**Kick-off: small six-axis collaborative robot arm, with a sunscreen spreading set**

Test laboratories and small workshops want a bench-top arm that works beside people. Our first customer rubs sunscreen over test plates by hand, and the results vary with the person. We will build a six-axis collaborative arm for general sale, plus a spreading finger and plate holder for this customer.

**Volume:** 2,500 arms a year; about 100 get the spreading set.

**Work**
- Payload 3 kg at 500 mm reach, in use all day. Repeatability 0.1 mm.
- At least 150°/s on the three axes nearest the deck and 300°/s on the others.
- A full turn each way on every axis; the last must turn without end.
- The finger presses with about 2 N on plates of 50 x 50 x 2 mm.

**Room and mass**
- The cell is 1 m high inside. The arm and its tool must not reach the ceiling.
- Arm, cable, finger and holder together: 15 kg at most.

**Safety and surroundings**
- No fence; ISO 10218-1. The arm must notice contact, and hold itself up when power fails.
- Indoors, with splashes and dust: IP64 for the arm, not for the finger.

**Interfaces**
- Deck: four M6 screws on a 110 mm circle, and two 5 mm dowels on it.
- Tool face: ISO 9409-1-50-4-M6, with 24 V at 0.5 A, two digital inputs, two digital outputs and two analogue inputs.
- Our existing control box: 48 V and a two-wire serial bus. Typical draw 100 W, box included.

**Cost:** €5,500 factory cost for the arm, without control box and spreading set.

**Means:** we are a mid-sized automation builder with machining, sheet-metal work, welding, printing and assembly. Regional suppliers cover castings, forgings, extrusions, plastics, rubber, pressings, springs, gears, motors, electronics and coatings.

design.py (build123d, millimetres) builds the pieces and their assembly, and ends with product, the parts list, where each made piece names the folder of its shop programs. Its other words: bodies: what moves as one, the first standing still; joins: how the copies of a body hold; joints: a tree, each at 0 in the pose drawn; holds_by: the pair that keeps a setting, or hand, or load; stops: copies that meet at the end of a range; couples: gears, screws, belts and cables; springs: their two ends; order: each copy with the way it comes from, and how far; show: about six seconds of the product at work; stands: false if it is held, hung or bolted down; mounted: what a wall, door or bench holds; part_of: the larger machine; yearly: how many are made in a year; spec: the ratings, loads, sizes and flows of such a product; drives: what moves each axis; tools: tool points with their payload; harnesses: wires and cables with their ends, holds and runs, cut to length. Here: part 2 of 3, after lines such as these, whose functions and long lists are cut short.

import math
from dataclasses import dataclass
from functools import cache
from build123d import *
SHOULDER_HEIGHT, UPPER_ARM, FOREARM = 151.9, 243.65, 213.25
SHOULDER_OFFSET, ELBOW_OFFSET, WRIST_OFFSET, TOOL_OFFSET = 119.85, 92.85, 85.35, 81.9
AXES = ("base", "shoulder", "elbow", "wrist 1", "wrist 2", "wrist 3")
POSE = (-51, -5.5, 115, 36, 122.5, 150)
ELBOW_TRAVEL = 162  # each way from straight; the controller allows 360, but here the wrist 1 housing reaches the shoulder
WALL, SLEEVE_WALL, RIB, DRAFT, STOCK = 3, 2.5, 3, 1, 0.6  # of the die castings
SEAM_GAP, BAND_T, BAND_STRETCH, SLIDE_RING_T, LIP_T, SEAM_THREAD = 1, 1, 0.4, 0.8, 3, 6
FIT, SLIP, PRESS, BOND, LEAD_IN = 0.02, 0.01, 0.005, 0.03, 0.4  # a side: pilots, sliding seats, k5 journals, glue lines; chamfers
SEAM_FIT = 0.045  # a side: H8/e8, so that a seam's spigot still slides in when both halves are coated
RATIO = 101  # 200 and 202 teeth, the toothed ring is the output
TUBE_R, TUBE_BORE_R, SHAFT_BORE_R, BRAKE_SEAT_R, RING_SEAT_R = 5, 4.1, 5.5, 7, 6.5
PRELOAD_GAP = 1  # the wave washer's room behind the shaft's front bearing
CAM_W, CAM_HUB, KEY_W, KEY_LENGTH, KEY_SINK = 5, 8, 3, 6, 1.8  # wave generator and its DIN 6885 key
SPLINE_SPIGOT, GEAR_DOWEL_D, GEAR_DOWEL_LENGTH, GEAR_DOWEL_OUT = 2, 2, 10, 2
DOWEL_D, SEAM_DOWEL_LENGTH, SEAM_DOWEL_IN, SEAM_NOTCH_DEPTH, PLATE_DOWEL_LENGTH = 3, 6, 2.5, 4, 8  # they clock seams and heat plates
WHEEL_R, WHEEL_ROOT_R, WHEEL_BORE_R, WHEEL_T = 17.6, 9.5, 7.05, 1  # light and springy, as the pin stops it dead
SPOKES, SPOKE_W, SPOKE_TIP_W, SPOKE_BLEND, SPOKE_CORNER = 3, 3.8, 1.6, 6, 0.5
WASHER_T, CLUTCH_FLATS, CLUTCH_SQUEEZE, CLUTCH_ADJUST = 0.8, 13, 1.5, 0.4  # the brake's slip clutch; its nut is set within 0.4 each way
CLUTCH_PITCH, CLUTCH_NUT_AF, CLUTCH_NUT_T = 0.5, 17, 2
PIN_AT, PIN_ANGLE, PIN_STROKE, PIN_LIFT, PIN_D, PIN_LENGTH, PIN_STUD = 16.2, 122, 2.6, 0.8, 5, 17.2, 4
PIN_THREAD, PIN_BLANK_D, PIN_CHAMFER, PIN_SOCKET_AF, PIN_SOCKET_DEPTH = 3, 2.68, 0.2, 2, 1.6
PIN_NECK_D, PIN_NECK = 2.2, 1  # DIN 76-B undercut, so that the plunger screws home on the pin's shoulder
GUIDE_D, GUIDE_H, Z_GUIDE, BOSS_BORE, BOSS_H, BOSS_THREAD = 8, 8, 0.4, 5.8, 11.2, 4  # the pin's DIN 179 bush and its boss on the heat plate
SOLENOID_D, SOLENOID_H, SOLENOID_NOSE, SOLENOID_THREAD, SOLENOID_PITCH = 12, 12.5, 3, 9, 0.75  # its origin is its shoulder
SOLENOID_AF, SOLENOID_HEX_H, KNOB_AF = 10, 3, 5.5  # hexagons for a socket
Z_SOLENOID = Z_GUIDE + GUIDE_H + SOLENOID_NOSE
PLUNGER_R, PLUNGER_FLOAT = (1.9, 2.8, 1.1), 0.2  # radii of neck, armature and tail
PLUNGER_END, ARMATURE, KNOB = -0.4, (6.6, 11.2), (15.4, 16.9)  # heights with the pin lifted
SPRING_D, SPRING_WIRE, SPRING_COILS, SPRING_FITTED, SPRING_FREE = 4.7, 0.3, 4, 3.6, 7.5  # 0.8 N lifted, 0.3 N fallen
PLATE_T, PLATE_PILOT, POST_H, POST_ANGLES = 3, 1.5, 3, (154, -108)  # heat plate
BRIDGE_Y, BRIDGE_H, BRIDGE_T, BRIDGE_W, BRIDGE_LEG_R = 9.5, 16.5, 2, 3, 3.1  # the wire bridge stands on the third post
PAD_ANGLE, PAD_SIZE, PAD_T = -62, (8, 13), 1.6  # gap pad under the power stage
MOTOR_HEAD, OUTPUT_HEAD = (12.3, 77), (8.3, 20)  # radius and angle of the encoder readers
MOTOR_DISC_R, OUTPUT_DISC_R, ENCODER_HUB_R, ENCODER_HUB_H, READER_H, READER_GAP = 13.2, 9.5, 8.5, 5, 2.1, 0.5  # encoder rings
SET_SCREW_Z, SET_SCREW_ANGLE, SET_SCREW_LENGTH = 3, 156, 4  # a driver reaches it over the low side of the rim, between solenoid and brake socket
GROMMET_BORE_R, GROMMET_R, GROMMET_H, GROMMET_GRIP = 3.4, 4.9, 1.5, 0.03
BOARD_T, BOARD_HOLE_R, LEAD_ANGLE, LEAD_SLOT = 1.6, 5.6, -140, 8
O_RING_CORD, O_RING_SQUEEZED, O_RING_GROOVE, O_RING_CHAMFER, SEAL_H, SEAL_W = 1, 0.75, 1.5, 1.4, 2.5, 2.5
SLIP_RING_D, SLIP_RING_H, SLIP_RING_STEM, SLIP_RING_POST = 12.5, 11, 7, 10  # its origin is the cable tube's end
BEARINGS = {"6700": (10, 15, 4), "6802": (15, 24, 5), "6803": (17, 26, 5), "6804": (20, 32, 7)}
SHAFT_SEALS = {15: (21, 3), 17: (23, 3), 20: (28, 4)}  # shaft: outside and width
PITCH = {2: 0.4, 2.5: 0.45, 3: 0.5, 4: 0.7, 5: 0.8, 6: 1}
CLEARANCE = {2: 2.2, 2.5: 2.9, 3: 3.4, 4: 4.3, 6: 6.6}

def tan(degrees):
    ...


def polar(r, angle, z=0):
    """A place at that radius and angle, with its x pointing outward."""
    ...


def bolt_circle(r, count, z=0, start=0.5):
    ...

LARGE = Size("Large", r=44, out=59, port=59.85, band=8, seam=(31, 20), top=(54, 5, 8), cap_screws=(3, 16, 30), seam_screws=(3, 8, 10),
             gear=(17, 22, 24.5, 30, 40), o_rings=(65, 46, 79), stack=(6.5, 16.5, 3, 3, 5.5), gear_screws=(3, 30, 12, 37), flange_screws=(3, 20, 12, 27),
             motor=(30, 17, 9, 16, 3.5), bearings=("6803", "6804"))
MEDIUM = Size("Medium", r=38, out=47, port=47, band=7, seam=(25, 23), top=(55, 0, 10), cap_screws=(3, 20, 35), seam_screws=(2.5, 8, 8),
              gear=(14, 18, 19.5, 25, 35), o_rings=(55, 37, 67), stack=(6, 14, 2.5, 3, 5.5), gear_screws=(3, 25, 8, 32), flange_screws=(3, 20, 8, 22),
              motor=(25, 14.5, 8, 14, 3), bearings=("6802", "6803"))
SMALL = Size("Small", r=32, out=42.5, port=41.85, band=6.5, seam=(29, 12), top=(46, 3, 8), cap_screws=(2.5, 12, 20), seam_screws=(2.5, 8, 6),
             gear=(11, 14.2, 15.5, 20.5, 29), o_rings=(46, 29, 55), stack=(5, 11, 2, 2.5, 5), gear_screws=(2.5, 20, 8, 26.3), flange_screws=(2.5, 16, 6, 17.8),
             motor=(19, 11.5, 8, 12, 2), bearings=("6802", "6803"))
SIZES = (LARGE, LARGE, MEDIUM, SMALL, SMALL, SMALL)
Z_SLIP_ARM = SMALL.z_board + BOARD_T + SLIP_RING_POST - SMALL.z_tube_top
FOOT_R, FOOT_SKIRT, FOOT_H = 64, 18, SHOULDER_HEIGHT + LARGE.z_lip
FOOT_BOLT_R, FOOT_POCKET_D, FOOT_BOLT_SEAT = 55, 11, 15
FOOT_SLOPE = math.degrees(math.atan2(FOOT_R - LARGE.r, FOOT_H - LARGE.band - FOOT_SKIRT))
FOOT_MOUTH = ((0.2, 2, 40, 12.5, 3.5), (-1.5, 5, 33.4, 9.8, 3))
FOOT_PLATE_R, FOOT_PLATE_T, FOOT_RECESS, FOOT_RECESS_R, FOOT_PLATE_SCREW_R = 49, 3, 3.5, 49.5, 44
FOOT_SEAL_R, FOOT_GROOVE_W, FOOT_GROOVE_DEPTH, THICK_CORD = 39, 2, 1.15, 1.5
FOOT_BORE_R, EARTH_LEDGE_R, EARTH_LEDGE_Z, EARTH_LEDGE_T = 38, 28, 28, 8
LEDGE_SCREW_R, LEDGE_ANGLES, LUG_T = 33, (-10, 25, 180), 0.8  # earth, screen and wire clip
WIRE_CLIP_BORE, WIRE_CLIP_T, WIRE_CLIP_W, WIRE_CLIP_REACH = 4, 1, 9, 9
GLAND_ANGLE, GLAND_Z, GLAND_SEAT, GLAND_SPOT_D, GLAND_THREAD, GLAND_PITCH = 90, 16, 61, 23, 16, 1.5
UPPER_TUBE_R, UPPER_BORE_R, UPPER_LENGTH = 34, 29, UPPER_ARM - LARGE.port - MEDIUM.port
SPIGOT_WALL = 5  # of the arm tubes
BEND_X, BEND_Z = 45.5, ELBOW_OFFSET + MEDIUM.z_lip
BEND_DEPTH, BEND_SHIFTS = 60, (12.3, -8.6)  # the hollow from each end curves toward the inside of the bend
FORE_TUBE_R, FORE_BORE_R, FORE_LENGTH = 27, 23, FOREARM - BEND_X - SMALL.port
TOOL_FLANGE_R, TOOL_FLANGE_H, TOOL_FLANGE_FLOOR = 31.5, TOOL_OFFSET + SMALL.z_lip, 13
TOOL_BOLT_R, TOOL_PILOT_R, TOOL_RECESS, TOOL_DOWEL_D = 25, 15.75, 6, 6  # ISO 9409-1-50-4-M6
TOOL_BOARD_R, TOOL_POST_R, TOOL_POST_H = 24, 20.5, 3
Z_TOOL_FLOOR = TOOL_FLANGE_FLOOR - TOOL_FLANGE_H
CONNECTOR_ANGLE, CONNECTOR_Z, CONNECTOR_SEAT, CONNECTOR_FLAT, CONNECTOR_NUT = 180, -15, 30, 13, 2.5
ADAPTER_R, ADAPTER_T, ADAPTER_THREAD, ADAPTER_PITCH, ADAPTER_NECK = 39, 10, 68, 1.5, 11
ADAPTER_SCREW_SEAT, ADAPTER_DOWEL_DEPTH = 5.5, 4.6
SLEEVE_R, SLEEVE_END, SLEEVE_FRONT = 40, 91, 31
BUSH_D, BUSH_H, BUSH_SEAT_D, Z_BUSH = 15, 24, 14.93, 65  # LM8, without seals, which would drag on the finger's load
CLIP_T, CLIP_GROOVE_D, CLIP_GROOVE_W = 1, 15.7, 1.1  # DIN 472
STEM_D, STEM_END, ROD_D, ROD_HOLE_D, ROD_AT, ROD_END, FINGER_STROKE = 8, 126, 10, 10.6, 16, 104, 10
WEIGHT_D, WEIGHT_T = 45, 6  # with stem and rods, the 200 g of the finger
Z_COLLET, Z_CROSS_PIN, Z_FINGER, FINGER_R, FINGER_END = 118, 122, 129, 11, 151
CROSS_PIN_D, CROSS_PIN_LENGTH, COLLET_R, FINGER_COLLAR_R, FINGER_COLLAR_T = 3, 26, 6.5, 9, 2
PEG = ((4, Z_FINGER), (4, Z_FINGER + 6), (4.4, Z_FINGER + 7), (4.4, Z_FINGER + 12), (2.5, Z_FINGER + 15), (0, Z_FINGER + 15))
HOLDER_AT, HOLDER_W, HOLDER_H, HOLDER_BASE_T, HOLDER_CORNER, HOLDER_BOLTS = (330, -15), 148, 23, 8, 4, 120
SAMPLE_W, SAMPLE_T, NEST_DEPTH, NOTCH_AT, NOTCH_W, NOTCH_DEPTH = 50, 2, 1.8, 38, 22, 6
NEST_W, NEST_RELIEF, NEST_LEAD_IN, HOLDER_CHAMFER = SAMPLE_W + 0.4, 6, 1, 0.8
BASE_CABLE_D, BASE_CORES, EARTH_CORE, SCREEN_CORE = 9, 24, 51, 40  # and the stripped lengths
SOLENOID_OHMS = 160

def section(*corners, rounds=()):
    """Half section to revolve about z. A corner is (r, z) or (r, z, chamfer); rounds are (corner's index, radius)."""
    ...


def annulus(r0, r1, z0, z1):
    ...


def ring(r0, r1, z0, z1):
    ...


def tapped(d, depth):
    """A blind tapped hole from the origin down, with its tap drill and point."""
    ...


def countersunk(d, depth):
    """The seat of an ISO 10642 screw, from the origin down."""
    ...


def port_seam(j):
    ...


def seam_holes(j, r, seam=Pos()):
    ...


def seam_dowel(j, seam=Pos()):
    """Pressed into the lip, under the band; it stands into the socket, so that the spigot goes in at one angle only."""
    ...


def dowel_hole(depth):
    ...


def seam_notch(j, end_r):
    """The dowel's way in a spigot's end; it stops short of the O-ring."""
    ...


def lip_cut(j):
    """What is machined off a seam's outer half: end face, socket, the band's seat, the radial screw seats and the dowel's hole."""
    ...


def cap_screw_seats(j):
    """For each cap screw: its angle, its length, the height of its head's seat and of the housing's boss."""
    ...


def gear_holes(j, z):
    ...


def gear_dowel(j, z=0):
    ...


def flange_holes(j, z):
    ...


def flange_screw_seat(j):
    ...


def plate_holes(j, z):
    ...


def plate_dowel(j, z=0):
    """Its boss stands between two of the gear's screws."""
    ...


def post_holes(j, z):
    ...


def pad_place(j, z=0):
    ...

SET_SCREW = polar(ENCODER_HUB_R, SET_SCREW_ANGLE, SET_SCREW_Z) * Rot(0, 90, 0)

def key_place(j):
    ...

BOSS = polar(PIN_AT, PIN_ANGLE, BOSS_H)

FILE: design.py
def make_solenoid():
    neck, chamber, tail = (r + PLUNGER_FLOAT for r in PLUNGER_R)
    mouth, stop, spring_seat, can = PIN_D / 2 + 0.3, ARMATURE[0] - PIN_STROKE, PLUNGER_END + SPRING_FITTED, SOLENOID_H - SOLENOID_HEX_H
    with BuildPart() as case:
        revolve(section((0, -SOLENOID_NOSE), (SOLENOID_THREAD / 2, -SOLENOID_NOSE), (SOLENOID_THREAD / 2, 0), (SOLENOID_D / 2, 0), (SOLENOID_D / 2, can), (0, can)))
        with BuildSketch(Plane.XY.offset(can)):
            RegularPolygon(SOLENOID_AF / 2, 6, major_radius=False)
        extrude(amount=SOLENOID_HEX_H)
        revolve(section((0, -SOLENOID_NOSE), (mouth, -SOLENOID_NOSE), (mouth, spring_seat), (neck, spring_seat), (neck, stop), (chamber, stop), (chamber, ARMATURE[1]),
                        (tail, ARMATURE[1]), (tail, SOLENOID_H), (0, SOLENOID_H)), mode=Mode.SUBTRACT)
    return case.part


def make_solenoid_plunger():
    """It only pulls, and floats in its bore; the hexagon knob on its tail holds it while the pin is screwed in, and lifts the pin by hand."""
    (neck, armature, tail), floor = PLUNGER_R, PLUNGER_END + PIN_STUD + 1
    with BuildPart() as plunger:
        revolve(section((PIN_THREAD / 2, PLUNGER_END), (neck, PLUNGER_END), (neck, ARMATURE[0]), (armature, ARMATURE[0]), (armature, ARMATURE[1]), (tail, ARMATURE[1]),
                        (tail, KNOB[0]), (0, KNOB[0]), (0, floor), (PIN_THREAD / 2, floor)))
        with BuildSketch(Plane.XY.offset(KNOB[0])):
            RegularPolygon(KNOB_AF / 2, 6, major_radius=False)
        extrude(amount=KNOB[1] - KNOB[0])
    return plunger.part


def make_motor_encoder_ring():
    with BuildPart() as disc:
        revolve(section((RING_SEAT_R, 0, 0.2), (9, 0), (9, 0.7), (MOTOR_DISC_R, 0.7), (MOTOR_DISC_R, 2.2), (RING_SEAT_R, 2.2)))
    return disc.part


def make_output_encoder_ring():
    """It slides down the cable tube onto a feeler foil on its reader, and is locked there at any angle; the board stores its zero."""
    with BuildPart() as disc:
        revolve(section((TUBE_R, 0, 0.3), (OUTPUT_DISC_R, 0), (OUTPUT_DISC_R, 1.6), (ENCODER_HUB_R, 1.6), (ENCODER_HUB_R, ENCODER_HUB_H, 0.3), (TUBE_R, ENCODER_HUB_H)))
        with Locations(SET_SCREW):
            Hole(1.25, ENCODER_HUB_R)
    return disc.part


def make_wire_grommet():
    """Hard and slippery, with a bell mouth: it turns under the wires' braid without dragging it."""
    r = TUBE_BORE_R + GROMMET_GRIP
    with BuildPart() as grommet:
        revolve(section((GROMMET_BORE_R, -4), (r, -4, 0.3), (r, 0), (GROMMET_R, 0), (GROMMET_R, GROMMET_H), (GROMMET_BORE_R, GROMMET_H), rounds=[(0, 0.3), (4, 0.2), (5, 1.2)]))
    return grommet.part


def block(length, width, z0, z1):
    with BuildPart() as part:
        with BuildSketch(Plane.XY.offset(z0)):
            RectangleRounded(length, width, 0.5)
        extrude(amount=z1 - z0)
    return part.part


def make_motor_encoder_reader():
    return block(3.6, 5.6, -6.9, 0)


def make_output_encoder_reader():
    return block(3.6, 5.6, 0, READER_H)


def make_gap_pad():
    return block(*PAD_SIZE, 0, PAD_T)


def make_slip_ring_rotor():
    end = -SLIP_RING_STEM
    with BuildPart() as rotor:
        revolve(section((0, end), (4, end, 0.3), (4, end + 1.5), (2.9, end + 1.5), (2.9, end + 3.5), (4, end + 3.5), (4, 0), (4.8, 0), (4.8, 0.5),
                        (3, 0.5), (3, 2), (4, 2), (4, 9), (0, 9)))
    return rotor.part


def make_slip_ring_stator():
    post = post_holes(SMALL, 0)[2].position
    with BuildPart() as stator:
        revolve(annulus(0, SLIP_RING_D / 2, 0.8, SLIP_RING_H))
        with BuildSketch(Plane.XY.offset(Z_SLIP_ARM)):
            SlotCenterPoint(post / 2, post, 5)
            with Locations(post):
                Circle(CLEARANCE[2] / 2, mode=Mode.SUBTRACT)
        extrude(amount=BOARD_T)
        revolve(section((0, 0), (3.1, 0), (3.1, 1.9), (4.1, 1.9), (4.1, 9.1), (0, 9.1)), mode=Mode.SUBTRACT)
    return stator.part


# ---------------------------------------------------------------- foot, tubes, elbow bend, tool flange
GLAND_PLACE = polar(GLAND_SEAT, GLAND_ANGLE, GLAND_Z) * Rot(0, 90, 0)
CONNECTOR_PLACE = polar(CONNECTOR_SEAT, CONNECTOR_ANGLE, CONNECTOR_Z) * Rot(0, 90, 0)
FLIP = Rot(180, 0, 0)
FOOT_DOWELS = [polar(FOOT_BOLT_R, a) for a in (0, 180)]  # 5 H7 x 8
FOOT_MOUTH_PLACE = Pos(FOOT_BOLT_R, 0, FOOT_SKIRT + (FOOT_R - FOOT_BOLT_R) / tan(FOOT_SLOPE)) * Rot(0, 90 - FOOT_SLOPE, 0)
LEDGE_HOLES = EARTH_PLACE, SCREEN_PLACE, WIRE_CLIP_PLACE = [polar(LEDGE_SCREW_R, a, EARTH_LEDGE_Z) * FLIP for a in LEDGE_ANGLES]


def foot_plate_holes(z):
    return [p * FLIP for p in bolt_circle(FOOT_PLATE_SCREW_R, 6, z, start=0)]


@cache
def mouth_bevel():
    """It breaks the rim of a bolt pocket, and cuts the lower lip back to where it is sound. Its z stands square to the cone, its x points down it."""
    with BuildPart() as bevel:
        for high, shift, length, width, end_r in FOOT_MOUTH:
            flank_r = ((length / 2 - end_r) ** 2 + width ** 2 / 4 - end_r ** 2) / (width - 2 * end_r)
            with BuildSketch(Plane(Pos(shift, 0, high))) as oval:
                with Locations((0, flank_r - width / 2)):
                    Circle(flank_r)
                with Locations((0, width / 2 - flank_r)):
                    Circle(flank_r, mode=Mode.INTERSECT)
                fillet(oval.vertices(), end_r)
        loft(ruled=True)
    return bevel.part


def make_foot():
    j, ledge_top = LARGE, EARTH_LEDGE_Z + EARTH_LEDGE_T
    with BuildPart() as foot:
        revolve(section((FOOT_RECESS_R, 0), (FOOT_R, 0, 0.5), (FOOT_R, FOOT_SKIRT), (j.r, FOOT_H - j.band), (j.lip_r, FOOT_H - j.band), (j.lip_r, FOOT_H),
                        (j.socket_r, FOOT_H, O_RING_CHAMFER), (j.socket_r, ledge_top), (EARTH_LEDGE_R, ledge_top, 1), (EARTH_LEDGE_R, EARTH_LEDGE_Z, 0.5),
                        (FOOT_BORE_R, EARTH_LEDGE_Z), (FOOT_BORE_R, FOOT_RECESS), (FOOT_RECESS_R, FOOT_RECESS), rounds=[(2, 60)]))
        revolve(annulus(FOOT_SEAL_R, FOOT_SEAL_R + FOOT_GROOVE_W, FOOT_RECESS, FOOT_RECESS + FOOT_GROOVE_DEPTH), mode=Mode.SUBTRACT)
        with Locations(*bolt_circle(FOOT_BOLT_R, 4, FOOT_H)):
            CounterBoreHole(CLEARANCE[6] / 2, FOOT_POCKET_D / 2, FOOT_H - FOOT_BOLT_SEAT)
        with Locations(*(turn * FOOT_MOUTH_PLACE for turn in bolt_circle(0, 4))):
            add(mouth_bevel(), mode=Mode.SUBTRACT)
        with Locations(*FOOT_DOWELS):
            add(ring(0, 2.5, 0, 8), mode=Mode.SUBTRACT)
        with Locations(*foot_plate_holes(FOOT_RECESS)):
            add(tapped(3, 6), mode=Mode.SUBTRACT)
        with Locations(*LEDGE_HOLES):
            add(ring(0, 2, -EARTH_LEDGE_T, 0), mode=Mode.SUBTRACT)
        with Locations(GLAND_PLACE):
            for r, z0, z1 in ((GLAND_SPOT_D / 2, 0, 5), (GLAND_THREAD / 2, -11, 0), ((GLAND_THREAD - GLAND_PITCH) / 2, -25, 0)):
                add(ring(0, r, z0, z1), mode=Mode.SUBTRACT)
        with Locations(*seam_holes(j, j.lip_r, Pos(0, 0, FOOT_H))):
            add(countersunk(j.seam_screws[0], LIP_T + 1), mode=Mode.SUBTRACT)
        with Locations(seam_dowel(j, Pos(0, 0, FOOT_H))):
            add(dowel_hole(LIP_T + 1), mode=Mode.SUBTRACT)
    return foot.part


def make_foot_plate():
    with BuildPart() as plate:
        revolve(annulus(0, FOOT_PLATE_R, 0, FOOT_PLATE_T))
        with Locations(*foot_plate_holes(0)):
            add(countersunk(3, FOOT_PLATE_T), mode=Mode.SUBTRACT)
    return plate.part


WIRE_CLIP_EYE = Pos(-WIRE_CLIP_REACH, 0, WIRE_CLIP_BORE / 2 + WIRE_CLIP_T) * Rot(90, 0, 0)


def make_wire_clip():
    with BuildPart() as clip:
        with Locations((4.2, 0, 0)):
            Box(WIRE_CLIP_REACH + 4.2, WIRE_CLIP_W, 2 * WIRE_CLIP_T, align=(Align.MAX, Align.CENTER, Align.MIN))
        with Locations(WIRE_CLIP_EYE):
            Cylinder(WIRE_CLIP_BORE / 2 + WIRE_CLIP_T, WIRE_CLIP_W)
            Hole(WIRE_CLIP_BORE / 2)
        Hole(CLEARANCE[4] / 2)
    return clip.part


def tube_seams(near, far, length):
    return (near, Pos()), (far, Pos(0, 0, length) * FLIP)


def tube_holes(near, far, length):
    """Thread and place of the radial holes in an arm tube's two spigots."""
    return [(j.seam_screws[0], p) for j, seam in tube_seams(near, far, length) for p in seam_holes(j, j.socket_r, seam)]


def arm_tube(near, far, length, r, flares, bore):
    """A waisted tube that flares to the size of the joint at each end."""
    start, end = 0.3 - near.band, length + far.band - 0.3
    with BuildPart() as tube:
        revolve(section((near.socket_r - SEAM_FIT, start, LEAD_IN), (near.socket_r - SEAM_FIT, 0), (near.r, 0), (near.r, 2.5), (r, flares[0]), (r, length - flares[1]),
                        (far.r, length - 2.5), (far.r, length), (far.socket_r - SEAM_FIT, length), (far.socket_r - SEAM_FIT, end, LEAD_IN),
                        (bore[0][0], end, 0.5), *bore[1:], (bore[-1][0], start, 0.5), rounds=[(3, 2), (4, 5), (5, 5), (6, 2)]))
        for d, place in tube_holes(near, far, length):
            with Locations(place):
                add(ring(0, d / 2, -SPIGOT_WALL - 1, 0), mode=Mode.SUBTRACT)
        for j, seam in tube_seams(near, far, length):
            with Locations(seam):
                add(seam_notch(j, j.socket_r - SPIGOT_WALL - 1), mode=Mode.SUBTRACT)
    return tube.part


def make_upper_arm_tube():
    return arm_tube(LARGE, MEDIUM, UPPER_LENGTH, UPPER_TUBE_R, (14, 7), ((UPPER_BORE_R,), (UPPER_BORE_R, 11), (LARGE.socket_r - SPIGOT_WALL, 5)))


def make_forearm_tube():
    return arm_tube(SMALL, SMALL, FORE_LENGTH, FORE_TUBE_R, (8.5, 8.5), ((FORE_BORE_R,),))


BEND_SEAMS = ((MEDIUM, Pos(0, 0, BEND_Z)), (SMALL, Pos(BEND_X, 0, 0) * Rot(0, 90, 0)))
BEND_LIPS = (BEND_SEAMS[0], (SMALL, BEND_SEAMS[1][1] * Rot(0, 0, 180)))  # turned so that the forearm tube fits either way round
BEND_CORNER = (BEND_X - SMALL.band - 0.4, BEND_Z - MEDIUM.band - 0.4)
BEND_MITRE = Plane(Pos(BEND_CORNER[0], 0, BEND_CORNER[1]) * Rot(0, -45, 0))


@cache
def bend_skin():
    (x, z), steps = BEND_CORNER, 8
    with BuildPart() as skin:
        for k in range(steps + 1):
            share = math.sin(math.pi / 2 * k / steps) ** 2
            with BuildSketch(Plane(Pos(x, 0, z) * Rot(0, -90 * k / steps, 180) * Pos(x + (z - x) * share, 0, 0))):
                Circle(MEDIUM.r + (SMALL.r - MEDIUM.r) * share)
        loft()
        for j, seam in BEND_SEAMS:
            with Locations(seam):
                add(ring(0, j.r - 0.1, -j.band - 0.4, STOCK))
    return skin.part


@cache
def bend_room(end):
    j, seam = BEND_SEAMS[end]
    with BuildPart() as room:
        for depth in range(0, BEND_DEPTH + 1, 10):
            shift = BEND_SHIFTS[end] * (depth / BEND_DEPTH) ** 3
            with BuildSketch(Plane(seam * Pos(shift, 0, STOCK - depth))):
                Circle(j.socket_r - STOCK - depth * tan(1.5) - abs(shift))
        loft()
        split(bisect_by=BEND_MITRE, keep=Keep.BOTTOM if end else Keep.TOP)
    return room.part


def make_elbow_bend():
    with BuildPart() as bend:
        add(bend_skin())
        for end, (j, seam) in enumerate(BEND_LIPS):
            add(bend_room(end), mode=Mode.SUBTRACT)
            with Locations(seam):
                add(lip_cut(j), mode=Mode.SUBTRACT)
    return bend.part


TOOL_DOWEL = polar(TOOL_BOLT_R, CONNECTOR_ANGLE)
TOOL_POSTS = [polar(TOOL_POST_R, a) for a in (0, 105, -105)]


def make_tool_flange():
    j, face = SMALL, -TOOL_FLANGE_H
    with BuildPart() as flange:
        revolve(section((0, face + TOOL_RECESS), (TOOL_PILOT_R, face + TOOL_RECESS), (TOOL_PILOT_R, face, LEAD_IN), (TOOL_FLANGE_R, face, 0.5), (TOOL_FLANGE_R, -j.band),
                        (j.lip_r, -j.band), (j.lip_r, 0), (j.socket_r, 0, O_RING_CHAMFER), (j.socket_r, -j.band),
                        (j.socket_r - 2, -j.band), (j.socket_r - 2, Z_TOOL_FLOOR), (0, Z_TOOL_FLOOR)))
        with Locations(*(p * FLIP for p in bolt_circle(TOOL_BOLT_R, 4, face))):
            add(ring(0, 3, -8, 0), mode=Mode.SUBTRACT)
            add(ring(0, 2.5, -10.5, 0), mode=Mode.SUBTRACT)
        with Locations(TOOL_DOWEL):
            add(ring(0, TOOL_DOWEL_D / 2, face, face + 8), mode=Mode.SUBTRACT)
        with Locations(*(Pos(0, 0, Z_TOOL_FLOOR) * p for p in TOOL_POSTS)):
            add(tapped(2, 5), mode=Mode.SUBTRACT)
        with Locations(CONNECTOR_PLACE):
            Box(CONNECTOR_FLAT, TOOL_FLANGE_R, 2, align=(Align.CENTER, Align.CENTER, Align.MIN), mode=Mode.SUBTRACT)
            add(ring(0, 4, -7, 0), mode=Mode.SUBTRACT)
        with Locations(*seam_holes(j, j.lip_r)):
            add(countersunk(j.seam_screws[0], LIP_T + 1), mode=Mode.SUBTRACT)
        with Locations(seam_dowel(j)):
            add(dowel_hole(LIP_T + 1), mode=Mode.SUBTRACT)
    return flange.part


def make_tool_board():
    with BuildPart() as board:
        revolve(annulus(0, TOOL_BOARD_R, 0, BOARD_T))
        with Locations(*TOOL_POSTS):
            Hole(CLEARANCE[2] / 2)
    return board.part


def make_tool_connector():
    """M8 panel plug with eight pins, IEC 61076-2-104."""
    with BuildPart() as plug:
        revolve(section((0, -5), (4, -5), (4, 9, 0.4), (3, 9), (3, 3), (0, 3)))
        with BuildSketch():
            RegularPolygon(5, 6, major_radius=False)
        extrude(amount=CONNECTOR_NUT)
        with Locations(Pos(), *bolt_circle(2, 7)):
            add(ring(0, 0.3, 3, 8))
    return plug.part


def make_connector_cap():
    with BuildPart() as cap:
        revolve(section((4, 0), (5.5, 0, 0.3), (5.5, 9, 0.8), (0, 9), (0, 8), (4, 8)))
    return cap.part


def make_cable_gland():
    with BuildPart() as gland:
        revolve(section((0, -8), (8, -8), (8, 0), (7.6, 0), (7.6, 5.5), (10.6, 5.5), (10.6, 19.5), (7.6, 25), (0, 25)))
        with BuildSketch():
            RegularPolygon(9.5, 6, major_radius=False)
        extrude(amount=3.5)
        Hole(BASE_CABLE_D / 2)
    return gland.part


# ---------------------------------------------------------------- spreading tool (origin on the tool face) and plate holder
ROD_PLACES = [polar(ROD_AT, a) for a in (0, 180)]


def make_tool_adapter():
    r, top = ADAPTER_THREAD / 2, ADAPTER_T + ADAPTER_NECK
    with BuildPart() as adapter:
        revolve(section((0, -5), (TOOL_PILOT_R - FIT, -5, 0.5), (TOOL_PILOT_R - FIT, 0), (ADAPTER_R, 0, 1), (ADAPTER_R, ADAPTER_T), (r - 1.2, ADAPTER_T),
                        (r - 1.2, ADAPTER_T + 3), (r, ADAPTER_T + 3), (r, top, 1), (0, top)))
        with Locations(*bolt_circle(TOOL_BOLT_R, 4, top)):
            CounterBoreHole(CLEARANCE[6] / 2, 5.5, top - ADAPTER_SCREW_SEAT)
        with Locations(TOOL_DOWEL):
            Hole(TOOL_DOWEL_D / 2 + SLIP, ADAPTER_DOWEL_DEPTH)
    return adapter.part


def make_tool_sleeve():
    r, floor = ADAPTER_THREAD / 2, SLEEVE_END - SLEEVE_FRONT
    with BuildPart() as sleeve:
        revolve(section((r, ADAPTER_T), (SLEEVE_R, ADAPTER_T, 0.8), (SLEEVE_R, SLEEVE_END, 1), (5, SLEEVE_END), (5, Z_BUSH + BUSH_H), (BUSH_SEAT_D / 2, Z_BUSH + BUSH_H),
                        (BUSH_SEAT_D / 2, floor, LEAD_IN), (r - ADAPTER_PITCH / 2, floor), (r - ADAPTER_PITCH / 2, ADAPTER_T + 14), (r, ADAPTER_T + 14)))
        revolve(annulus(0, CLIP_GROOVE_D / 2, Z_BUSH - CLIP_GROOVE_W, Z_BUSH), mode=Mode.SUBTRACT)
        with Locations(*(Pos(0, 0, SLEEVE_END) * p for p in ROD_PLACES)):
            Hole(ROD_HOLE_D / 2)
    return sleeve.part


def make_linear_bush():
    with BuildPart() as bush:
        revolve(section((STEM_D / 2 + FIT, 0), (BUSH_D / 2, 0, LEAD_IN), (BUSH_D / 2, BUSH_H, LEAD_IN), (STEM_D / 2 + FIT, BUSH_H)))
    return bush.part


def make_circlip():
    with BuildPart() as clip:
        with BuildSketch():
            Circle(CLIP_GROOVE_D / 2)
            with Locations((0.4, 0)):
                Circle(CLIP_GROOVE_D / 2 - 1.6, mode=Mode.SUBTRACT)
            Rectangle(CLIP_GROOVE_D, 5, align=(Align.MIN, Align.CENTER), mode=Mode.SUBTRACT)
            with Locations(polar(5.9, 32), polar(5.9, -32)):
                Circle(1.5)
                Circle(0.85, mode=Mode.SUBTRACT)
        extrude(amount=-CLIP_T)
    return clip.part


CROSS_PIN = Pos(0, 0, Z_CROSS_PIN) * Rot(0, 90, 0)


def make_finger_stem():
    with BuildPart() as stem:
        revolve(section((0, ADAPTER_T + ADAPTER_NECK), (STEM_D / 2, ADAPTER_T + ADAPTER_NECK), (STEM_D / 2, STEM_END), (0, STEM_END)))
        with Locations(CROSS_PIN):
            Hole(CROSS_PIN_D / 2)
    return stem.part


def make_finger_weight():
    with BuildPart() as weight:
        revolve(annulus((STEM_D + BOND) / 2, WEIGHT_D / 2, 0, WEIGHT_T))
        with Locations(*ROD_PLACES):
            Hole((ROD_D + BOND) / 2)
    return weight.part


def make_finger_holder():
    with BuildPart() as holder:
        revolve(section((0, STEM_END + 1), (STEM_D / 2 + FIT, STEM_END + 1), (STEM_D / 2 + FIT, Z_COLLET, 0.3), (COLLET_R, Z_COLLET, 0.5),
                        (COLLET_R, Z_FINGER - FINGER_COLLAR_T), (FINGER_COLLAR_R, Z_FINGER - FINGER_COLLAR_T, 0.3), (FINGER_COLLAR_R, Z_FINGER), *PEG))
        with Locations(CROSS_PIN):
            Hole(CROSS_PIN_D / 2)
    return holder.part


def make_fingertip():
    with BuildPart() as tip:
        revolve(section((FINGER_R, Z_FINGER), (FINGER_R, FINGER_END), (0, FINGER_END), PEG[-1], PEG[-2], (3.8, PEG[-3][1]), PEG[0], rounds=[(0, 4), (1, FINGER_R - 1)]))
    return tip.part


def holder_holes(z):
    return [Pos(x * HOLDER_BOLTS / 2, y * HOLDER_BOLTS / 2, z) for x, y in ((1, 1), (-1, 1), (-1, -1), (1, -1))]


# The four screws of the holder, and two for bolts through the deck
HOLDER_BASE_HOLES = [*holder_holes(HOLDER_BASE_T), *bolt_circle(HOLDER_BOLTS / 3, 2, HOLDER_BASE_T)]
NEST_CORNERS = list(GridLocations(NEST_W - 2, NEST_W - 2, 2, 2))


def make_holder_base():
    with BuildPart() as base:
        with BuildSketch():
            RectangleRounded(HOLDER_W, HOLDER_W, HOLDER_CORNER)
        extrude(amount=HOLDER_BASE_T)
        with Locations(*HOLDER_BASE_HOLES):
            Hole(3)
    return base.part


def make_plate_holder():
    with BuildPart() as holder:
        with BuildSketch():
            RectangleRounded(HOLDER_W, HOLDER_W, HOLDER_CORNER)
        extrude(amount=HOLDER_H)
        chamfer(holder.edges().group_by(Axis.Z)[-1], HOLDER_CHAMFER)
        with BuildSketch(Plane.XY.offset(HOLDER_H)):
            Rectangle(NEST_W, NEST_W)
        extrude(amount=-NEST_DEPTH, mode=Mode.SUBTRACT)
        chamfer(holder.faces().sort_by(Axis.Z)[-1].inner_wires()[0].edges(), NEST_LEAD_IN)
        with BuildSketch(Plane.XY.offset(HOLDER_H)):
            with Locations(*NEST_CORNERS):
                Circle(NEST_RELIEF / 2)  # corner reliefs
        extrude(amount=-NEST_DEPTH, mode=Mode.SUBTRACT)
        with BuildSketch(Plane.XY.offset(HOLDER_H)):
            for side in (-1, 1):
                SlotCenterPoint((side * (NOTCH_AT - 5), 0), (side * NOTCH_AT, 0), NOTCH_W)
        extrude(amount=-NOTCH_DEPTH, mode=Mode.SUBTRACT)
        with Locations(*holder_holes(HOLDER_H)):
            add(countersunk(6, HOLDER_H), mode=Mode.SUBTRACT)
    return holder.part


def make_sample_plate():
    return block(SAMPLE_W, SAMPLE_W, 0, SAMPLE_T)


# ---------------------------------------------------------------- standard parts
HEADS = {"ISO4762": {2: (3.8, 2, 1.5), 2.5: (4.5, 2.5, 2), 3: (5.5, 3, 2.5), 4: (7, 4, 3), 6: (10, 6, 5)},  # diameter, height, key
         "ISO7380": {2.5: (4.7, 1.4, 1.5), 3: (5.7, 1.65, 2)},
         "ISO10642": {2.5: (5.6, 0, 1.5), 3: (6.72, 0, 2), 6: (13.44, 0, 4)},
         "ISO7045": {2.5: (5, 2.1, 2.6), 3: (5.6, 2.4, 3)},
         "ISO4026": {2.5: (2.5, 0, 1.3)}}


@cache
def make_screw(standard, d, length):
    across, high, key = HEADS[standard][d]
    head = {"ISO4762": ((d / 2, 0), (across / 2, 0), (across / 2, high, 0.1 * d)),
            "ISO7380": ((d / 2, 0), (across / 2, 0), (across / 2, 0.15 * high), (0.42 * across, 0.6 * high), (0.25 * across, high)),
            "ISO7045": ((d / 2, 0), (across / 2, 0), (across / 2, 0.45 * high), (0.43 * across, 0.76 * high), (0.29 * across, high)),
            "ISO10642": ((d / 2, (d - across) / 2), (across / 2, 0)), "ISO4026": ((d / 2, 0),)}[standard]
    with BuildPart() as screw:
        revolve(section((0, -length), (d / 2, -length, (0.2 if standard == "ISO4026" else 0.1) * d), *head, (0, high)))
        with BuildSketch(Plane.XY.offset(high)):
            if standard == "ISO7045":
                with PolarLocations(0, 2, angular_range=180):
                    Rectangle(key, key / 4)
            else:
                RegularPolygon(key / 2, 6, major_radius=False)
        extrude(amount=-0.44 * d, mode=Mode.SUBTRACT)
    return screw.part


def make_dowel(d, length):
    with BuildPart() as dowel:
        revolve(section((0, 0), (d / 2, 0, 0.1 * d), (d / 2, length, 0.1 * d), (0, length)))
    return dowel.part


def make_spring_pin(d, length):
    with BuildPart() as pin:
        add(make_dowel(d + 2 * FIT, length))
        Hole(0.3 * d)
        Box(d, 0.1 * d, length, align=(Align.MIN, Align.CENTER, Align.MIN), mode=Mode.SUBTRACT)
    return pin.part

def make_standoff(height):
    """Hexagon spacer, M2 stud below and M2 thread above."""
    with BuildPart() as standoff:
        with BuildSketch():
            RegularPolygon(2, 6, major_radius=False)
        extrude(amount=height)
        revolve(annulus(0, 1, -6, 0))
        revolve(annulus(0, 1, height - 6, height), mode=Mode.SUBTRACT)
    return standoff.part


def make_board_spacer():
    return ring(CLEARANCE[2] / 2, 2, 0, TOOL_POST_H)


# ---------------------------------------------------------------- frames of the links
BASE = Pos(0, 0, SHOULDER_HEIGHT) * Rot(0, 0, POSE[0])
SHOULDER = BASE * Pos(SHOULDER_OFFSET, 0, 0) * Rot(0, 90, 0) * Rot(0, 0, 180 + POSE[1])
ELBOW = SHOULDER * Pos(UPPER_ARM, 0, 0) * Rot(0, 0, 180)
BEND = ELBOW * Pos(0, 0, -ELBOW_OFFSET) * Rot(0, 0, 180 - POSE[2])
WRIST_1 = BEND * Pos(FOREARM, 0, 0) * Rot(0, 180, 0)
WRIST_2 = WRIST_1 * Pos(0, 0, -WRIST_OFFSET) * Rot(0, 0, POSE[3]) * Rot(0, -90, 0)
WRIST_3 = WRIST_2 * Pos(0, 0, -WRIST_OFFSET) * Rot(0, 0, POSE[4]) * Rot(0, -90, 0)
TOOL_FLANGE = WRIST_3 * Pos(0, 0, SMALL.z_lip) * Rot(0, 0, POSE[5])
TOOL = TOOL_FLANGE * Pos(0, 0, -TOOL_FLANGE_H) * FLIP
FRAMES = (BASE, SHOULDER, ELBOW, WRIST_1, WRIST_2, WRIST_3)
PORTS = [frame * port_seam(j) for frame, j in zip(FRAMES, SIZES)]
OUTPUTS = (Pos(0, 0, FOOT_H), PORTS[0], BEND * BEND_SEAMS[0][1], PORTS[4], PORTS[5], TOOL_FLANGE)
FORE_SEAM = BEND * BEND_LIPS[1][1]

# ---------------------------------------------------------------- the pieces in their places
LINKS = ("foot", "base link", "upper arm", "forearm", "wrist 1 link", "wrist 2 link", "tool link")
GREY, BLUE, BRIGHT, BLACK = "#4a4743 paint", "#8fb6d0 plastic", "aluminium", "#232326 plastic"
pieces, places, joins, joints, couples, springs, drives, order = {}, {}, [], [], [], [], [], []
bodies = {link: [] for link in LINKS}
screw_sizes = {}


def at(frame, x=0, y=0, z=0):
    return [round(v, 4) for v in (frame * Pos(x, y, z)).position]


def way(frame, x=0, y=0, z=0):
    return [round(v, 6) for v in (frame * Pos(x, y, z)).position - frame.position]


def made(name, material, finish, **more):
    pieces[name] = dict(folder=name.lower().replace(" ", "_"), material=material, finish=finish, **more)
    return name


def bought(name, kind, material=None, finish=None, grams=None, **more):
    pieces[name] = {word: value for word, value in dict(bought=kind, material=material, finish=finish, grams=grams, **more).items() if value}
    return name


def thread(male, d, pitch, place, z0, z1):
    return {"male": male, "d": d, "pitch": pitch, "from": at(place, z=z0), "to": at(place, z=z1)}


def taps(d, depth, holes):
    return [thread(False, d, PITCH[d], p, 0, -depth) for p in holes]


def put(name, body, place, steps=None, side=1, travel=0, join=None, **more):
    """Adds a copy to a body; with steps, it comes in along its own z from that side; join is (copy, how)."""
    places.setdefault(name, []).append(place)
    copy = f"{name}-{len(places[name])}"
    bodies.setdefault(body, []).append(copy)
    if steps is not None:
        steps.append(step([copy], place, side, travel, **more))
    if join:
        joins.append([copy, *join])
    return copy


def step(copies, frame, side, travel, **more):
    return {"put": list(copies), **({"from": way(frame, z=side), "travel": travel} if travel else {}), **more}


def group(steps, name, inner, frame, side, travel):
    steps += [{"group": name, "steps": inner}, step(["@" + name], frame, side, travel)]


# The threads in joints and seams take medium threadlocker, which also seals the through holes; the solenoid's has a dry locking patch
def screws(standard, d, length, body, holes, steps, name=None, **more):
    name = name or {"ISO4762": "Socket", "ISO7380": "Button", "ISO7045": "Pan", "ISO10642": "Countersunk", "ISO4026": "Set"}[standard] + f" screw M{d}x{length}"
    screw_sizes[bought(name, f"{standard} M{d}x{length}", **more)] = (standard, d, length)
    copies = [put(name, body, p) for p in holes]
    if len({tuple(way(p, z=1)) for p in holes}) == 1:
        steps.append(step(copies, holes[0], 1, length + 3))
    else:
        steps += [step([c], p, 1, length + 3) for c, p in zip(copies, holes)]
    return copies


def o_ring(j, which):
    return bought(f"{j.name} {which} O-ring", f"ORING {j.o_ring_bore[which]}x{O_RING_CORD}", "rubber NBR")


def seam_ring(j, seam, body, steps):
    """Stretched onto a spigot, up to its shoulder; the socket's chamfer squeezes it there."""
    put(o_ring(j, "seam"), body, seam * Pos(0, 0, -O_RING_SQUEEZED / 2), steps, -1, 15)


def clock_seam(j, seam, body, steps, lip):
    put(bought("Seam dowel", f"ISO2338 {DOWEL_D}x{SEAM_DOWEL_LENGTH}"), body, seam_dowel(j, seam) * Pos(0, 0, -SEAM_DOWEL_LENGTH - 0.1), steps, 1, 10, (lip, "press"))


def shaft_seal(d, body, place, steps, seat):
    kind = f"radial lip seal FKM {d}x{SHAFT_SEALS[d][0]}x{SHAFT_SEALS[d][1]}, without spring"
    put(bought(f"Shaft seal {d}", kind, "rubber FKM", "black rubber", 1), body, place, steps, 1, 20, (seat, "press"))


def close_seam(j, seam, body):
    """Radial screws through the lip into the spigot, and the band over them."""
    screws("ISO10642", *j.seam_screws[:2], body, seam_holes(j, j.lip_r, seam), order)
    # The band is endless: it waits on the link beside the seam and is stretched into place
    put(made(f"{j.name} seam band", "rubber NBR", "black rubber"), body, seam, order, in_place="opened")


def ball_bearing(number, place, inner, outer, steps, side):
    """inner, outer: the body of each ring."""
    bore, outside, width = BEARINGS[number]
    own = ("steel", "steel", 0.8) if number == "6700" else ()
    kind = f"ball bearing {number}-ZZ {bore}x{outside}x{width}" if own else f"BEARING {number}"
    rings = [put(bought(f"Bearing {number} {which} ring", kind, *own), body, place) for which, body in (("inner", inner), ("outer", outer))]
    steps.append(step(rings, place, side, 50))
    return rings


# Rated and peak N m at the joint, degrees a second; the motor's rated and peak N m, rated and peak A; the brake's slip in N m.
# Rated is the lower of what the motor holds without end and the gear's limit on the running mean: 51, 14 and 8.9 N m.
RATINGS = {LARGE: (39, 56, 180, 0.55, 0.8, 4, 5.8, 0.75), MEDIUM: (14, 28, 180, 0.3, 0.42, 2.1, 3, 0.37), SMALL: (8, 12, 360, 0.12, 0.18, 1.7, 2.6, 0.13)}
CLUTCH_FORCE = {LARGE: 180, MEDIUM: 90, SMALL: 32}  # N, on two dry faces of bronze on steel with a friction of 0.25
# Grams of toothed ring, flexspline, wave generator, inner and outer bearing ring, stator, rotor
GRAMS = {LARGE: (62, 58, 42, 160, 235, 290, 78), MEDIUM: (40, 42, 26, 95, 174, 168, 47), SMALL: (25, 24, 12, 53, 94, 72, 18)}


def joint_module(k):
    """Builds joint k aside and gives its named copies. The housings of the first two joints turn; from the elbow on, the outputs do."""
    axis, j, f, n, c = AXES[k], SIZES[k], FRAMES[k], SIZES[k].name, {}
    case, out = (LINKS[k + 1], LINKS[k]) if k < 2 else (LINKS[k], LINKS[k + 1])
    rotor, pin, o = f"{axis} rotor", f"{axis} brake pin", OUTPUTS[k] * Pos(0, 0, -j.z_lip)
    rated, peak, speed, motor_rated, motor_peak, _, amps, _ = RATINGS[j]
    grams = GRAMS[j]
    gear = f"hollow strain wave reducer, hat type, {'' if j is SMALL else 'high torque, '}size {j.gear_size}, 200 and 202 teeth"
    motor = f"frameless servo motor {2 * j.stator_r}x{j.iron}, 48 V, {motor_rated} N m rated, {motor_peak} N m at {amps} A"
    roller = f"crossed roller bearing {2 * j.flex_r + 2:g}x{2 * j.gear_r}x{j.stack[1]}, preloaded"
    solenoid = f"tubular pull solenoid {SOLENOID_D}x{SOLENOID_H} with hexagon end and hand knob, 48 V, {SOLENOID_OHMS} ohm, pulsed for 0.9 N at {PIN_STROKE} mm, holds 2 N at 0.5 W"
    steps, gear_steps, end_steps, flange_steps, plate_steps, pin_steps, board_steps = [], [], [], [], [], [], []

    def up(z):
        return f * Pos(0, 0, z)

    # Motor and gear
    threads = (taps(j.gear_screws[0], j.stack[4], gear_holes(j, j.z_floor)) + taps(2.5, 6, plate_holes(j, j.z_plate))
               + taps(j.cap_screws[0], 2 * j.cap_screws[0] + 1, [polar(j.cap_screw_r, a, z) for a, _, _, z in cap_screw_seats(j)]))
    housing = put(made(f"{n} housing", "aluminium A380", GREY, threads=threads), case, f, steps)
    clock_seam(j, PORTS[k], case, steps, housing)
    put(bought("Plate dowel", f"ISO2338 {DOWEL_D}x{PLATE_DOWEL_LENGTH}"), case, f * plate_dowel(j, j.z_plate + PLATE_T - PLATE_DOWEL_LENGTH), steps, 1, 40, (housing, "press"))
    c["stator"] = put(bought(f"{n} motor stator", motor, "steel", "copper", grams[5]), case, f, steps, 1, 70, (housing, "glue"))
    # The gear is stacked aside on its end plate, grooves up and holes lined up by the dowel; the seals go over a fitting sleeve
    end_plate = put(made(f"{n} gear end plate", "aluminium 6061-T6", BRIGHT), case, f, end_steps)
    put(bought("Gear dowel", f"ISO2338 {GEAR_DOWEL_D}x{GEAR_DOWEL_LENGTH}"), case, f * gear_dowel(j, j.z_ledge + GEAR_DOWEL_OUT - GEAR_DOWEL_LENGTH),
        end_steps, -1, 15, (end_plate, "press"))
    shaft_seal(j.rear[0], case, up(j.z_rear_seal) * FLIP, end_steps, end_plate)
    shaft = put(made(f"{n} motor shaft", "alloy steel 42CrMo4", "blackened steel",
                     threads=[thread(True, 2 * BRAKE_SEAT_R, CLUTCH_PITCH, Pos(), j.z_nut - CLUTCH_ADJUST, j.z_motor_ring)]), rotor, f, gear_steps)
    put(bought("Key", f"parallel key DIN 6885 A {KEY_W}x{KEY_W}x{KEY_LENGTH}", "steel", "steel", 0.4), rotor, f * key_place(j), gear_steps, 1, 10)
    rear = ball_bearing(j.bearings[1], up(j.z_end_plate), rotor, case, gear_steps, 1)
    group(gear_steps, f"{axis} end plate", end_steps, f, 1, 50)
    magnets = put(bought(f"{n} motor rotor", motor, "steel", "blackened steel", grams[6]), rotor, f, gear_steps, 1, 40, (shaft, "glue"))
    put(o_ring(j, "brim"), case, up(j.z_end_plate + O_RING_SQUEEZED / 2), gear_steps, -1, 50)
    hat = put(bought(f"{n} flexspline", gear, "steel", "steel", grams[1]), case, f, gear_steps, -1, 50)
    put(o_ring(j, "brim"), case, up(j.z_brim + O_RING_SQUEEZED / 2), gear_steps, -1, 50)
    inner = put(bought(f"{n} output bearing inner ring", roller, "steel", "steel", grams[3],
                       threads=taps(j.flange_screws[0], 2 * j.flange_screws[0] + 1, [p * FLIP for p in flange_holes(j, j.z_bearing)])), out, o)
    outer = put(bought(f"{n} output bearing outer ring", roller, "steel", "steel", grams[4]), case, f)
    gear_steps.append(step([inner, outer], f, -1, 50))
    put(bought(f"{n} output seal", f"radial lip seal NBR {2 * j.spline_r:g}x{2 * (j.spline_r + SEAL_H):g}x{SEAL_W}", "rubber NBR", "black rubber", 1),
        case, f, gear_steps, -1, 30, (outer, "press"))
    # Flange sealant closes the housing's ledge, and both faces of the toothed ring round its screws
    spline = put(bought(f"{n} circular spline", gear, "steel", "steel", grams[0]), out, o, gear_steps, -1, 30)
    # The wave generator goes in last, from the toothed end
    cam = put(bought(f"{n} wave generator", gear, "steel", "steel", grams[2]), rotor, f, gear_steps, -1, 25)
    front = ball_bearing(j.bearings[0], up(j.z_front), rotor, out, gear_steps, -1)
    group(steps, f"{axis} gear", gear_steps, f, -1, 90)
    screws("ISO4762", *j.gear_screws[:2], case, [f * p * FLIP for p in gear_holes(j, j.z_bearing)], steps)
    flange = put(made(f"{n} output flange", *(("steel C45", "zinc steel") if j is LARGE else ("aluminium 7075-T6", BRIGHT)),
                      threads=taps(j.seam_screws[0], SEAM_THREAD, seam_holes(j, j.socket_r, Pos(0, 0, j.z_lip)))), out, o, flange_steps)
    shaft_seal(j.front[0], out, up(j.z_front_seal), flange_steps, flange)
    tube = put(made(f"{n} cable tube", "stainless steel 304", "stainless steel"), out, f, flange_steps, 1, 20, (flange, "press"))
    put(bought(f"Wave washer {j.front[1]}", f"wave washer for a {j.front[1]} mm bearing seat, 70 N at {PRELOAD_GAP} mm", "spring steel", "steel", 0.4),
        out, up(j.z_front), flange_steps, 1, 100)
    put(o_ring(j, "flange"), out, up(j.z_spline - O_RING_SQUEEZED / 2), flange_steps, 1, 100)
    grommet = bought("Wire grommet", "bell-mouth tube end bush 8.2x6.8, acetal", "acetal (POM)", "white plastic", 0.2)
    put(grommet, out, up(j.z_boss) * FLIP, flange_steps, 1, 20, (flange, "press"))
    group(steps, f"{axis} output", flange_steps, f, -1, 100)
    screws("ISO4762", *j.flange_screws[:2], out, [o * p * FLIP for p in flange_holes(j, flange_screw_seat(j))], steps)
    put(made(f"{n} slide ring", "PTFE", "#77777a plastic"), out, o * Pos(0, 0, j.z_lip), steps, -1, 15)
    seam_ring(j, OUTPUTS[k], out, steps)

    # Brake and motor encoder. The nut is drawn down until the wheel slips at its torque on a gauge, and locked; the spring follows up wear.
    # Each size's spring has a length of its own, and no other can be set to that torque within the nut's range
    put(bought(f"{n} clutch spring", f"wave spring with shim ends 14.5x19, {j.clutch_spring + CLUTCH_SQUEEZE:g} free, {CLUTCH_FORCE[j]} N at {j.clutch_spring:g} mm", "spring steel", "steel", 1.5),
        rotor, up(j.z_rotor_top), steps, 1, 50)
    washer = made("Friction washer", "phosphor bronze", "bronze")
    put(washer, rotor, up(j.z_wheel - WASHER_T), steps, 1, 50)
    put(made("Brake wheel", "spring steel", "blackened steel"), rotor, up(j.z_wheel) * Rot(0, 0, PIN_ANGLE + 180 / SPOKES), steps, 1, 50)
    put(washer, rotor, up(j.z_wheel + WHEEL_T), steps, 1, 50)
    put(bought("Clutch nut", f"thin hexagon nut M{2 * BRAKE_SEAT_R}x{CLUTCH_PITCH}, {CLUTCH_NUT_AF} across flats, {CLUTCH_NUT_T} thick", "steel", "zinc steel", 1.5,
               threads=[thread(False, 2 * BRAKE_SEAT_R, CLUTCH_PITCH, Pos(), 0, CLUTCH_NUT_T)]), rotor, up(j.z_nut), steps, 1, 50)
    # The disc's absolute track gives the rotor's angle at power-up, with the brake still in; its offset to the magnets is stored at the joint's test
    put(bought("Motor encoder ring", "encoder disc on hub 13x27, 1024 lines and an absolute track", "aluminium", "chrome", 2.5), rotor, up(j.z_motor_ring), steps, 1, 50, (shaft, "glue"))
    guide, coil_place = (f * polar(PIN_AT, PIN_ANGLE, j.z_plate + z) for z in (Z_GUIDE, Z_SOLENOID))
    threads = taps(2, PLATE_T + POST_H, post_holes(j, PLATE_T + POST_H)) + [thread(False, SOLENOID_THREAD, SOLENOID_PITCH, BOSS, 0, -BOSS_THREAD)]
    plate = put(made(f"{n} heat plate", "aluminium A380", BRIGHT, threads=threads), case, up(j.z_plate), plate_steps)
    steady = ball_bearing("6700", up(j.z_plate), out, case, plate_steps, -1)
    # The bush takes the blow of a spoke, 480 N at the wrists' top speed, into the heat plate and its dowel; the solenoid's nose holds it on its shoulder
    put(bought("Brake bush", f"hardened guide bush DIN 179 A {PIN_D}x{GUIDE_D}x{GUIDE_H}", "steel", "steel", 1.9), case, guide, plate_steps, 1, 15, (plate, "press"))
    coil = c["solenoid"] = put(bought("Brake solenoid", solenoid, "steel", "zinc steel", 8, threads=[thread(True, SOLENOID_THREAD, SOLENOID_PITCH, Pos(), 0, -SOLENOID_NOSE)]),
                               case, coil_place)
    plunger = put(bought("Solenoid plunger", solenoid, "steel", "steel", 1.6, threads=taps(PIN_THREAD, PIN_STUD + 1, [Pos(0, 0, PLUNGER_END) * FLIP])), pin, coil_place)
    # The pin is screwed into the plunger aside, and wiped and cured before it meets its bush
    pin_steps.append({"put": [coil, plunger]})
    spring = put(made("Brake spring", "stainless spring steel 301", "steel"), case, coil_place * Pos(0, 0, PLUNGER_END), pin_steps, -1, 10)
    put(made("Brake pin", "alloy steel 42CrMo4", "blackened steel", threads=[thread(True, PIN_THREAD, PITCH[PIN_THREAD], Pos(0, 0, PIN_LENGTH), PIN_NECK, PIN_STUD)]),
        pin, f * polar(PIN_AT, PIN_ANGLE, j.z_pin), pin_steps, -1, 10)
    group(plate_steps, f"{axis} solenoid", pin_steps, f, 1, 25)
    group(steps, f"{axis} heat plate", plate_steps, f, 1, 50)
    screws("ISO7380", 2.5, 8, case, [f * p for p in plate_holes(j, j.z_plate + PLATE_T)], steps)
    # The rear bearing locates the shaft; the front one slides in its seat on the wave washer, and the cable tube slides in its own
    joins.extend([[front[0], shaft, "press"], [rear[0], shaft, "press"], [rear[1], end_plate, "glue"], [steady[1], plate, "glue"]])

    # Board and output encoder
    put(bought("Gap pad", "thermal gap pad 13x8x2, silicone, self-adhesive", "silicone", "#c9a0b0 rubber", 0.5),
        case, f * pad_place(j, j.z_board - PAD_T), steps, 1, 50, (plate, "glue"))
    board = c["board"] = put(made(f"{n} drive board", "FR4", "green plastic"), case, up(j.z_board), board_steps)
    put(bought("Motor encoder reader", "reflective encoder head, 3.3 V, A and B, and the absolute angle by SSI", "plastic", "black plastic", 0.3),
        case, f * polar(*MOTOR_HEAD, j.z_board), board_steps, -1, 10, (board, "solder"))
    put(bought("Output encoder reader", "absolute magnetic encoder head, 3.3 V, SSI", "plastic", "black plastic", 0.1),
        case, f * polar(*OUTPUT_HEAD, j.z_board + BOARD_T), board_steps, 1, 10, (board, "solder"))
    group(steps, f"{axis} board", board_steps, f, 1, 50)
    posts = [f * p for p in post_holes(j, j.z_board + BOARD_T)]
    screws("ISO4762", 2, 6, case, posts[1:2] if k == 5 else posts[1:], steps)
    put(bought("Output encoder ring", "absolute magnetic encoder ring on hub 10x19, two tracks", "steel", "blackened steel", 6,
               threads=taps(2.5, ENCODER_HUB_R - TUBE_R, [SET_SCREW])), out, up(j.z_output_ring), steps, 1, 40)
    screws("ISO4026", 2.5, SET_SCREW_LENGTH, out, [up(j.z_output_ring) * SET_SCREW * Pos(0, 0, TUBE_R - SLIP + SET_SCREW_LENGTH - ENCODER_HUB_R)], steps)
    c["bridge"] = put(made("Wire bridge", "PA6-GF30", BLACK), case, posts[0], steps, 1, 40)
    screws("ISO4762", 2, 8, case, [posts[0] * Pos(0, 0, BRIDGE_T)], steps)
    if k < 5:
        put(grommet, out, up(j.z_tube_top), steps, 1, 20, (tube, "press"))
    else:
        slip_ring = "capsule slip ring 12.5x11 with torque arm, 4 circuits, 48 V 2 A"
        put(bought("Slip ring post", f"hexagon spacer M2x{SLIP_RING_POST}, male and female", "brass", "brass", 0.9,
                   threads=[thread(True, 2, PITCH[2], Pos(), 0, -6), *taps(2, 6, [Pos(0, 0, SLIP_RING_POST)])]), case, posts[2], steps, 1, 20)
        c["brushes"] = put(bought("Slip ring stator", slip_ring, "plastic", "black plastic", 2), case, up(j.z_tube_top))
        c["rings"] = put(bought("Slip ring rotor", slip_ring, "brass", "brass", 2), out, up(j.z_tube_top))
        unit_steps = [{"put": [c["brushes"], c["rings"]]}]
        # The tube drives the rotor through this ring, which is stretched into its groove
        put(bought("Slip ring O-ring", f"ORING 5.5x{THICK_CORD}", "rubber NBR"), out, up(j.z_tube_top + 2.5 - SLIP_RING_STEM), unit_steps, join=(tube, "press"), in_place="opened")
        group(steps, "slip ring", unit_steps, f, 1, 30)
        screws("ISO4762", 2, 6, case, [posts[2] * Pos(0, 0, SLIP_RING_POST + BOARD_T)], steps)
    order.append({"group": f"{axis} joint", "steps": steps})

    sense = -1 if axis == "elbow" else 1
    # The encoders tell the angle within a turn; the boards store the turn, and the operator confirms it at each start
    travel = ELBOW_TRAVEL if axis == "elbow" else 360  # the controller also keeps the links off each other and off the deck
    limits = {} if k == 5 else {"range": [-travel - POSE[k], travel - POSE[k]]}
    joints.append({"name": axis, "type": "hinge", "on": LINKS[k], "moves": LINKS[k + 1], "at": at(f, z=(j.z_bearing + j.z_brim) / 2), "axis": way(f, z=sense), **limits})
    joints.append({"name": rotor, "type": "hinge", "on": case, "moves": rotor, "at": at(f, z=j.z_end_plate), "axis": way(f, z=sense)})
    # The solenoid holds the pin clear only while powered; without power the spring pushes it between the spokes
    joints.append({"name": pin, "type": "slide", "on": case, "moves": pin, "at": at(guide, z=GUIDE_H / 2), "axis": way(f, z=1), "range": [-PIN_STROKE, 0], "holds_by": [coil, plunger]})
    couples.append({"follows": rotor, "drive": axis, "ratio": -RATIO if k < 2 else RATIO, "between": [cam, hat if k < 2 else spline], "unit": True})
    springs.append({"copy": spring, "from": [case, at(coil_place, z=PLUNGER_END + SPRING_FITTED)], "to": [pin, at(coil_place, z=PLUNGER_END)]})
    drives.append({"joint": axis, "by": [c["stator"], magnets], "rated": rated, "peak": peak, "speed": speed, "brake": True})
    return dict(c, body=case)


def put_tube(name, near, far, length, body, seam):
    steps = []
    put(made(name, "aluminium 6061-T6", BRIGHT, threads=[t for d, p in tube_holes(near, far, length) for t in taps(d, 5, [p])]), body, seam, steps)
    seam_ring(near, seam, body, steps)
    seam_ring(far, seam * Pos(0, 0, length) * FLIP, body, steps)
    group(order, name.lower(), steps, seam, 1, 30)
    close_seam(near, seam, body)


# Foot
foot = put(made("Foot", "aluminium 6061-T6", BRIGHT, threads=[*taps(3, 6, foot_plate_holes(FOOT_RECESS)), *taps(4, EARTH_LEDGE_T, LEDGE_HOLES),
                                                             thread(False, GLAND_THREAD, GLAND_PITCH, GLAND_PLACE, 0, -11)]), "foot", Pos(), order)
clock_seam(LARGE, OUTPUTS[0], "foot", order, foot)
put(bought("Cable gland", "GLAND M16"), "foot", GLAND_PLACE, order, 1, 15)

# The arm, from the base outward
modules = []
for k in (0, 1):
    modules.append(joint_module(k))
    order.append(step([f"@{AXES[k]} joint"], OUTPUTS[k], 1, 30))
    close_seam(LARGE, OUTPUTS[k], LINKS[k])
put_tube("Upper arm tube", LARGE, MEDIUM, UPPER_LENGTH, "upper arm", PORTS[1])
for k in (2, 3, 4, 5):
    modules.append(joint_module(k))
    order.append(step([f"@{AXES[k]} joint"], PORTS[k], -1, 30))
    close_seam(SIZES[k], PORTS[k], LINKS[k])
    if k == 2:
        steps = []
        bend = put(made("Elbow bend", "aluminium A380", GREY), "forearm", BEND, steps)
        for j, seam in BEND_LIPS:
            clock_seam(j, BEND * seam, "forearm", steps, bend)
        group(order, "elbow bend", steps, BEND, -1, 30)
        close_seam(MEDIUM, OUTPUTS[2], "forearm")
        put_tube("Forearm tube", SMALL, SMALL, FORE_LENGTH, "forearm", FORE_SEAM)

# Tool flange
steps = []
TOOL_BOARD = TOOL_FLANGE * Pos(0, 0, Z_TOOL_FLOOR + TOOL_POST_H)
flange = put(made("Tool flange", "aluminium 6061-T6", BRIGHT, threads=[*taps(6, 8, [p * FLIP for p in bolt_circle(TOOL_BOLT_R, 4, -TOOL_FLANGE_H)]),
                                                                      *taps(2, 5, [Pos(0, 0, Z_TOOL_FLOOR) * p for p in TOOL_POSTS]),
                                                                      thread(False, 8, 0.5, CONNECTOR_PLACE, 0, -5)]), "tool link", TOOL_FLANGE, steps)
clock_seam(SMALL, TOOL_FLANGE, "tool link", steps, flange)
for p in TOOL_POSTS:
    put(bought("Board spacer", "spacer 2.2x4x3", "brass", "brass", 0.2), "tool link", TOOL_FLANGE * Pos(0, 0, Z_TOOL_FLOOR) * p, steps, 1, 30)
put(made("Tool board", "FR4", "green plastic"), "tool link", TOOL_BOARD, steps, 1, 30)
screws("ISO4762", 2, 8, "tool link", [TOOL_BOARD * Pos(0, 0, BOARD_T) * p for p in TOOL_POSTS], steps)
put(bought("Tool connector", "M8 panel connector, 8 pins, with leads", "brass", "nickel", 6, threads=[thread(True, 8, 0.5, Pos(), 0, -5), thread(True, 8, 1, Pos(), CONNECTOR_NUT, 9)]),
    "tool link", TOOL_FLANGE * CONNECTOR_PLACE, steps, 1, 15)
put(bought("Connector cap", "M8 sealing cap for a panel plug", "aluminium", "nickel", 1.2, threads=[thread(False, 8, 1, Pos(), 0, 8)]),
    "tool link", TOOL_FLANGE * CONNECTOR_PLACE * Pos(0, 0, CONNECTOR_NUT), steps, 1, 15)
group(order, "tool flange", steps, TOOL_FLANGE, -1, 30)
close_seam(SMALL, TOOL_FLANGE, "tool link")

# The lugs of earth and screen lie on bare spots of the foot; foot plate and caps close the wiring in
screws("ISO4762", 4, 8, "foot", [p * Pos(0, 0, LUG_T) for p in (EARTH_PLACE, SCREEN_PLACE)], order, "Earth screw")
put(bought("Wire clip", f"nylon P-clip {WIRE_CLIP_BORE} mm for M4", "PA6", "black plastic", 0.4), "foot", WIRE_CLIP_PLACE, order, 1, 30)
screws("ISO4762", 4, 8, "foot", [WIRE_CLIP_PLACE * Pos(0, 0, 2 * WIRE_CLIP_T)], order)
put(bought("Foot O-ring", f"ORING {2 * FOOT_SEAL_R}x{THICK_CORD}", "rubber NBR"), "foot", Pos(0, 0, FOOT_RECESS + FOOT_GROOVE_DEPTH / 2), order, -1, 10)
put(made("Foot plate", "aluminium 5052-H32", BRIGHT), "foot", Pos(0, 0, FOOT_RECESS - FOOT_PLATE_T), order, -1, 10)
screws("ISO10642", 3, 8, "foot", foot_plate_holes(FOOT_RECESS - FOOT_PLATE_T), order)
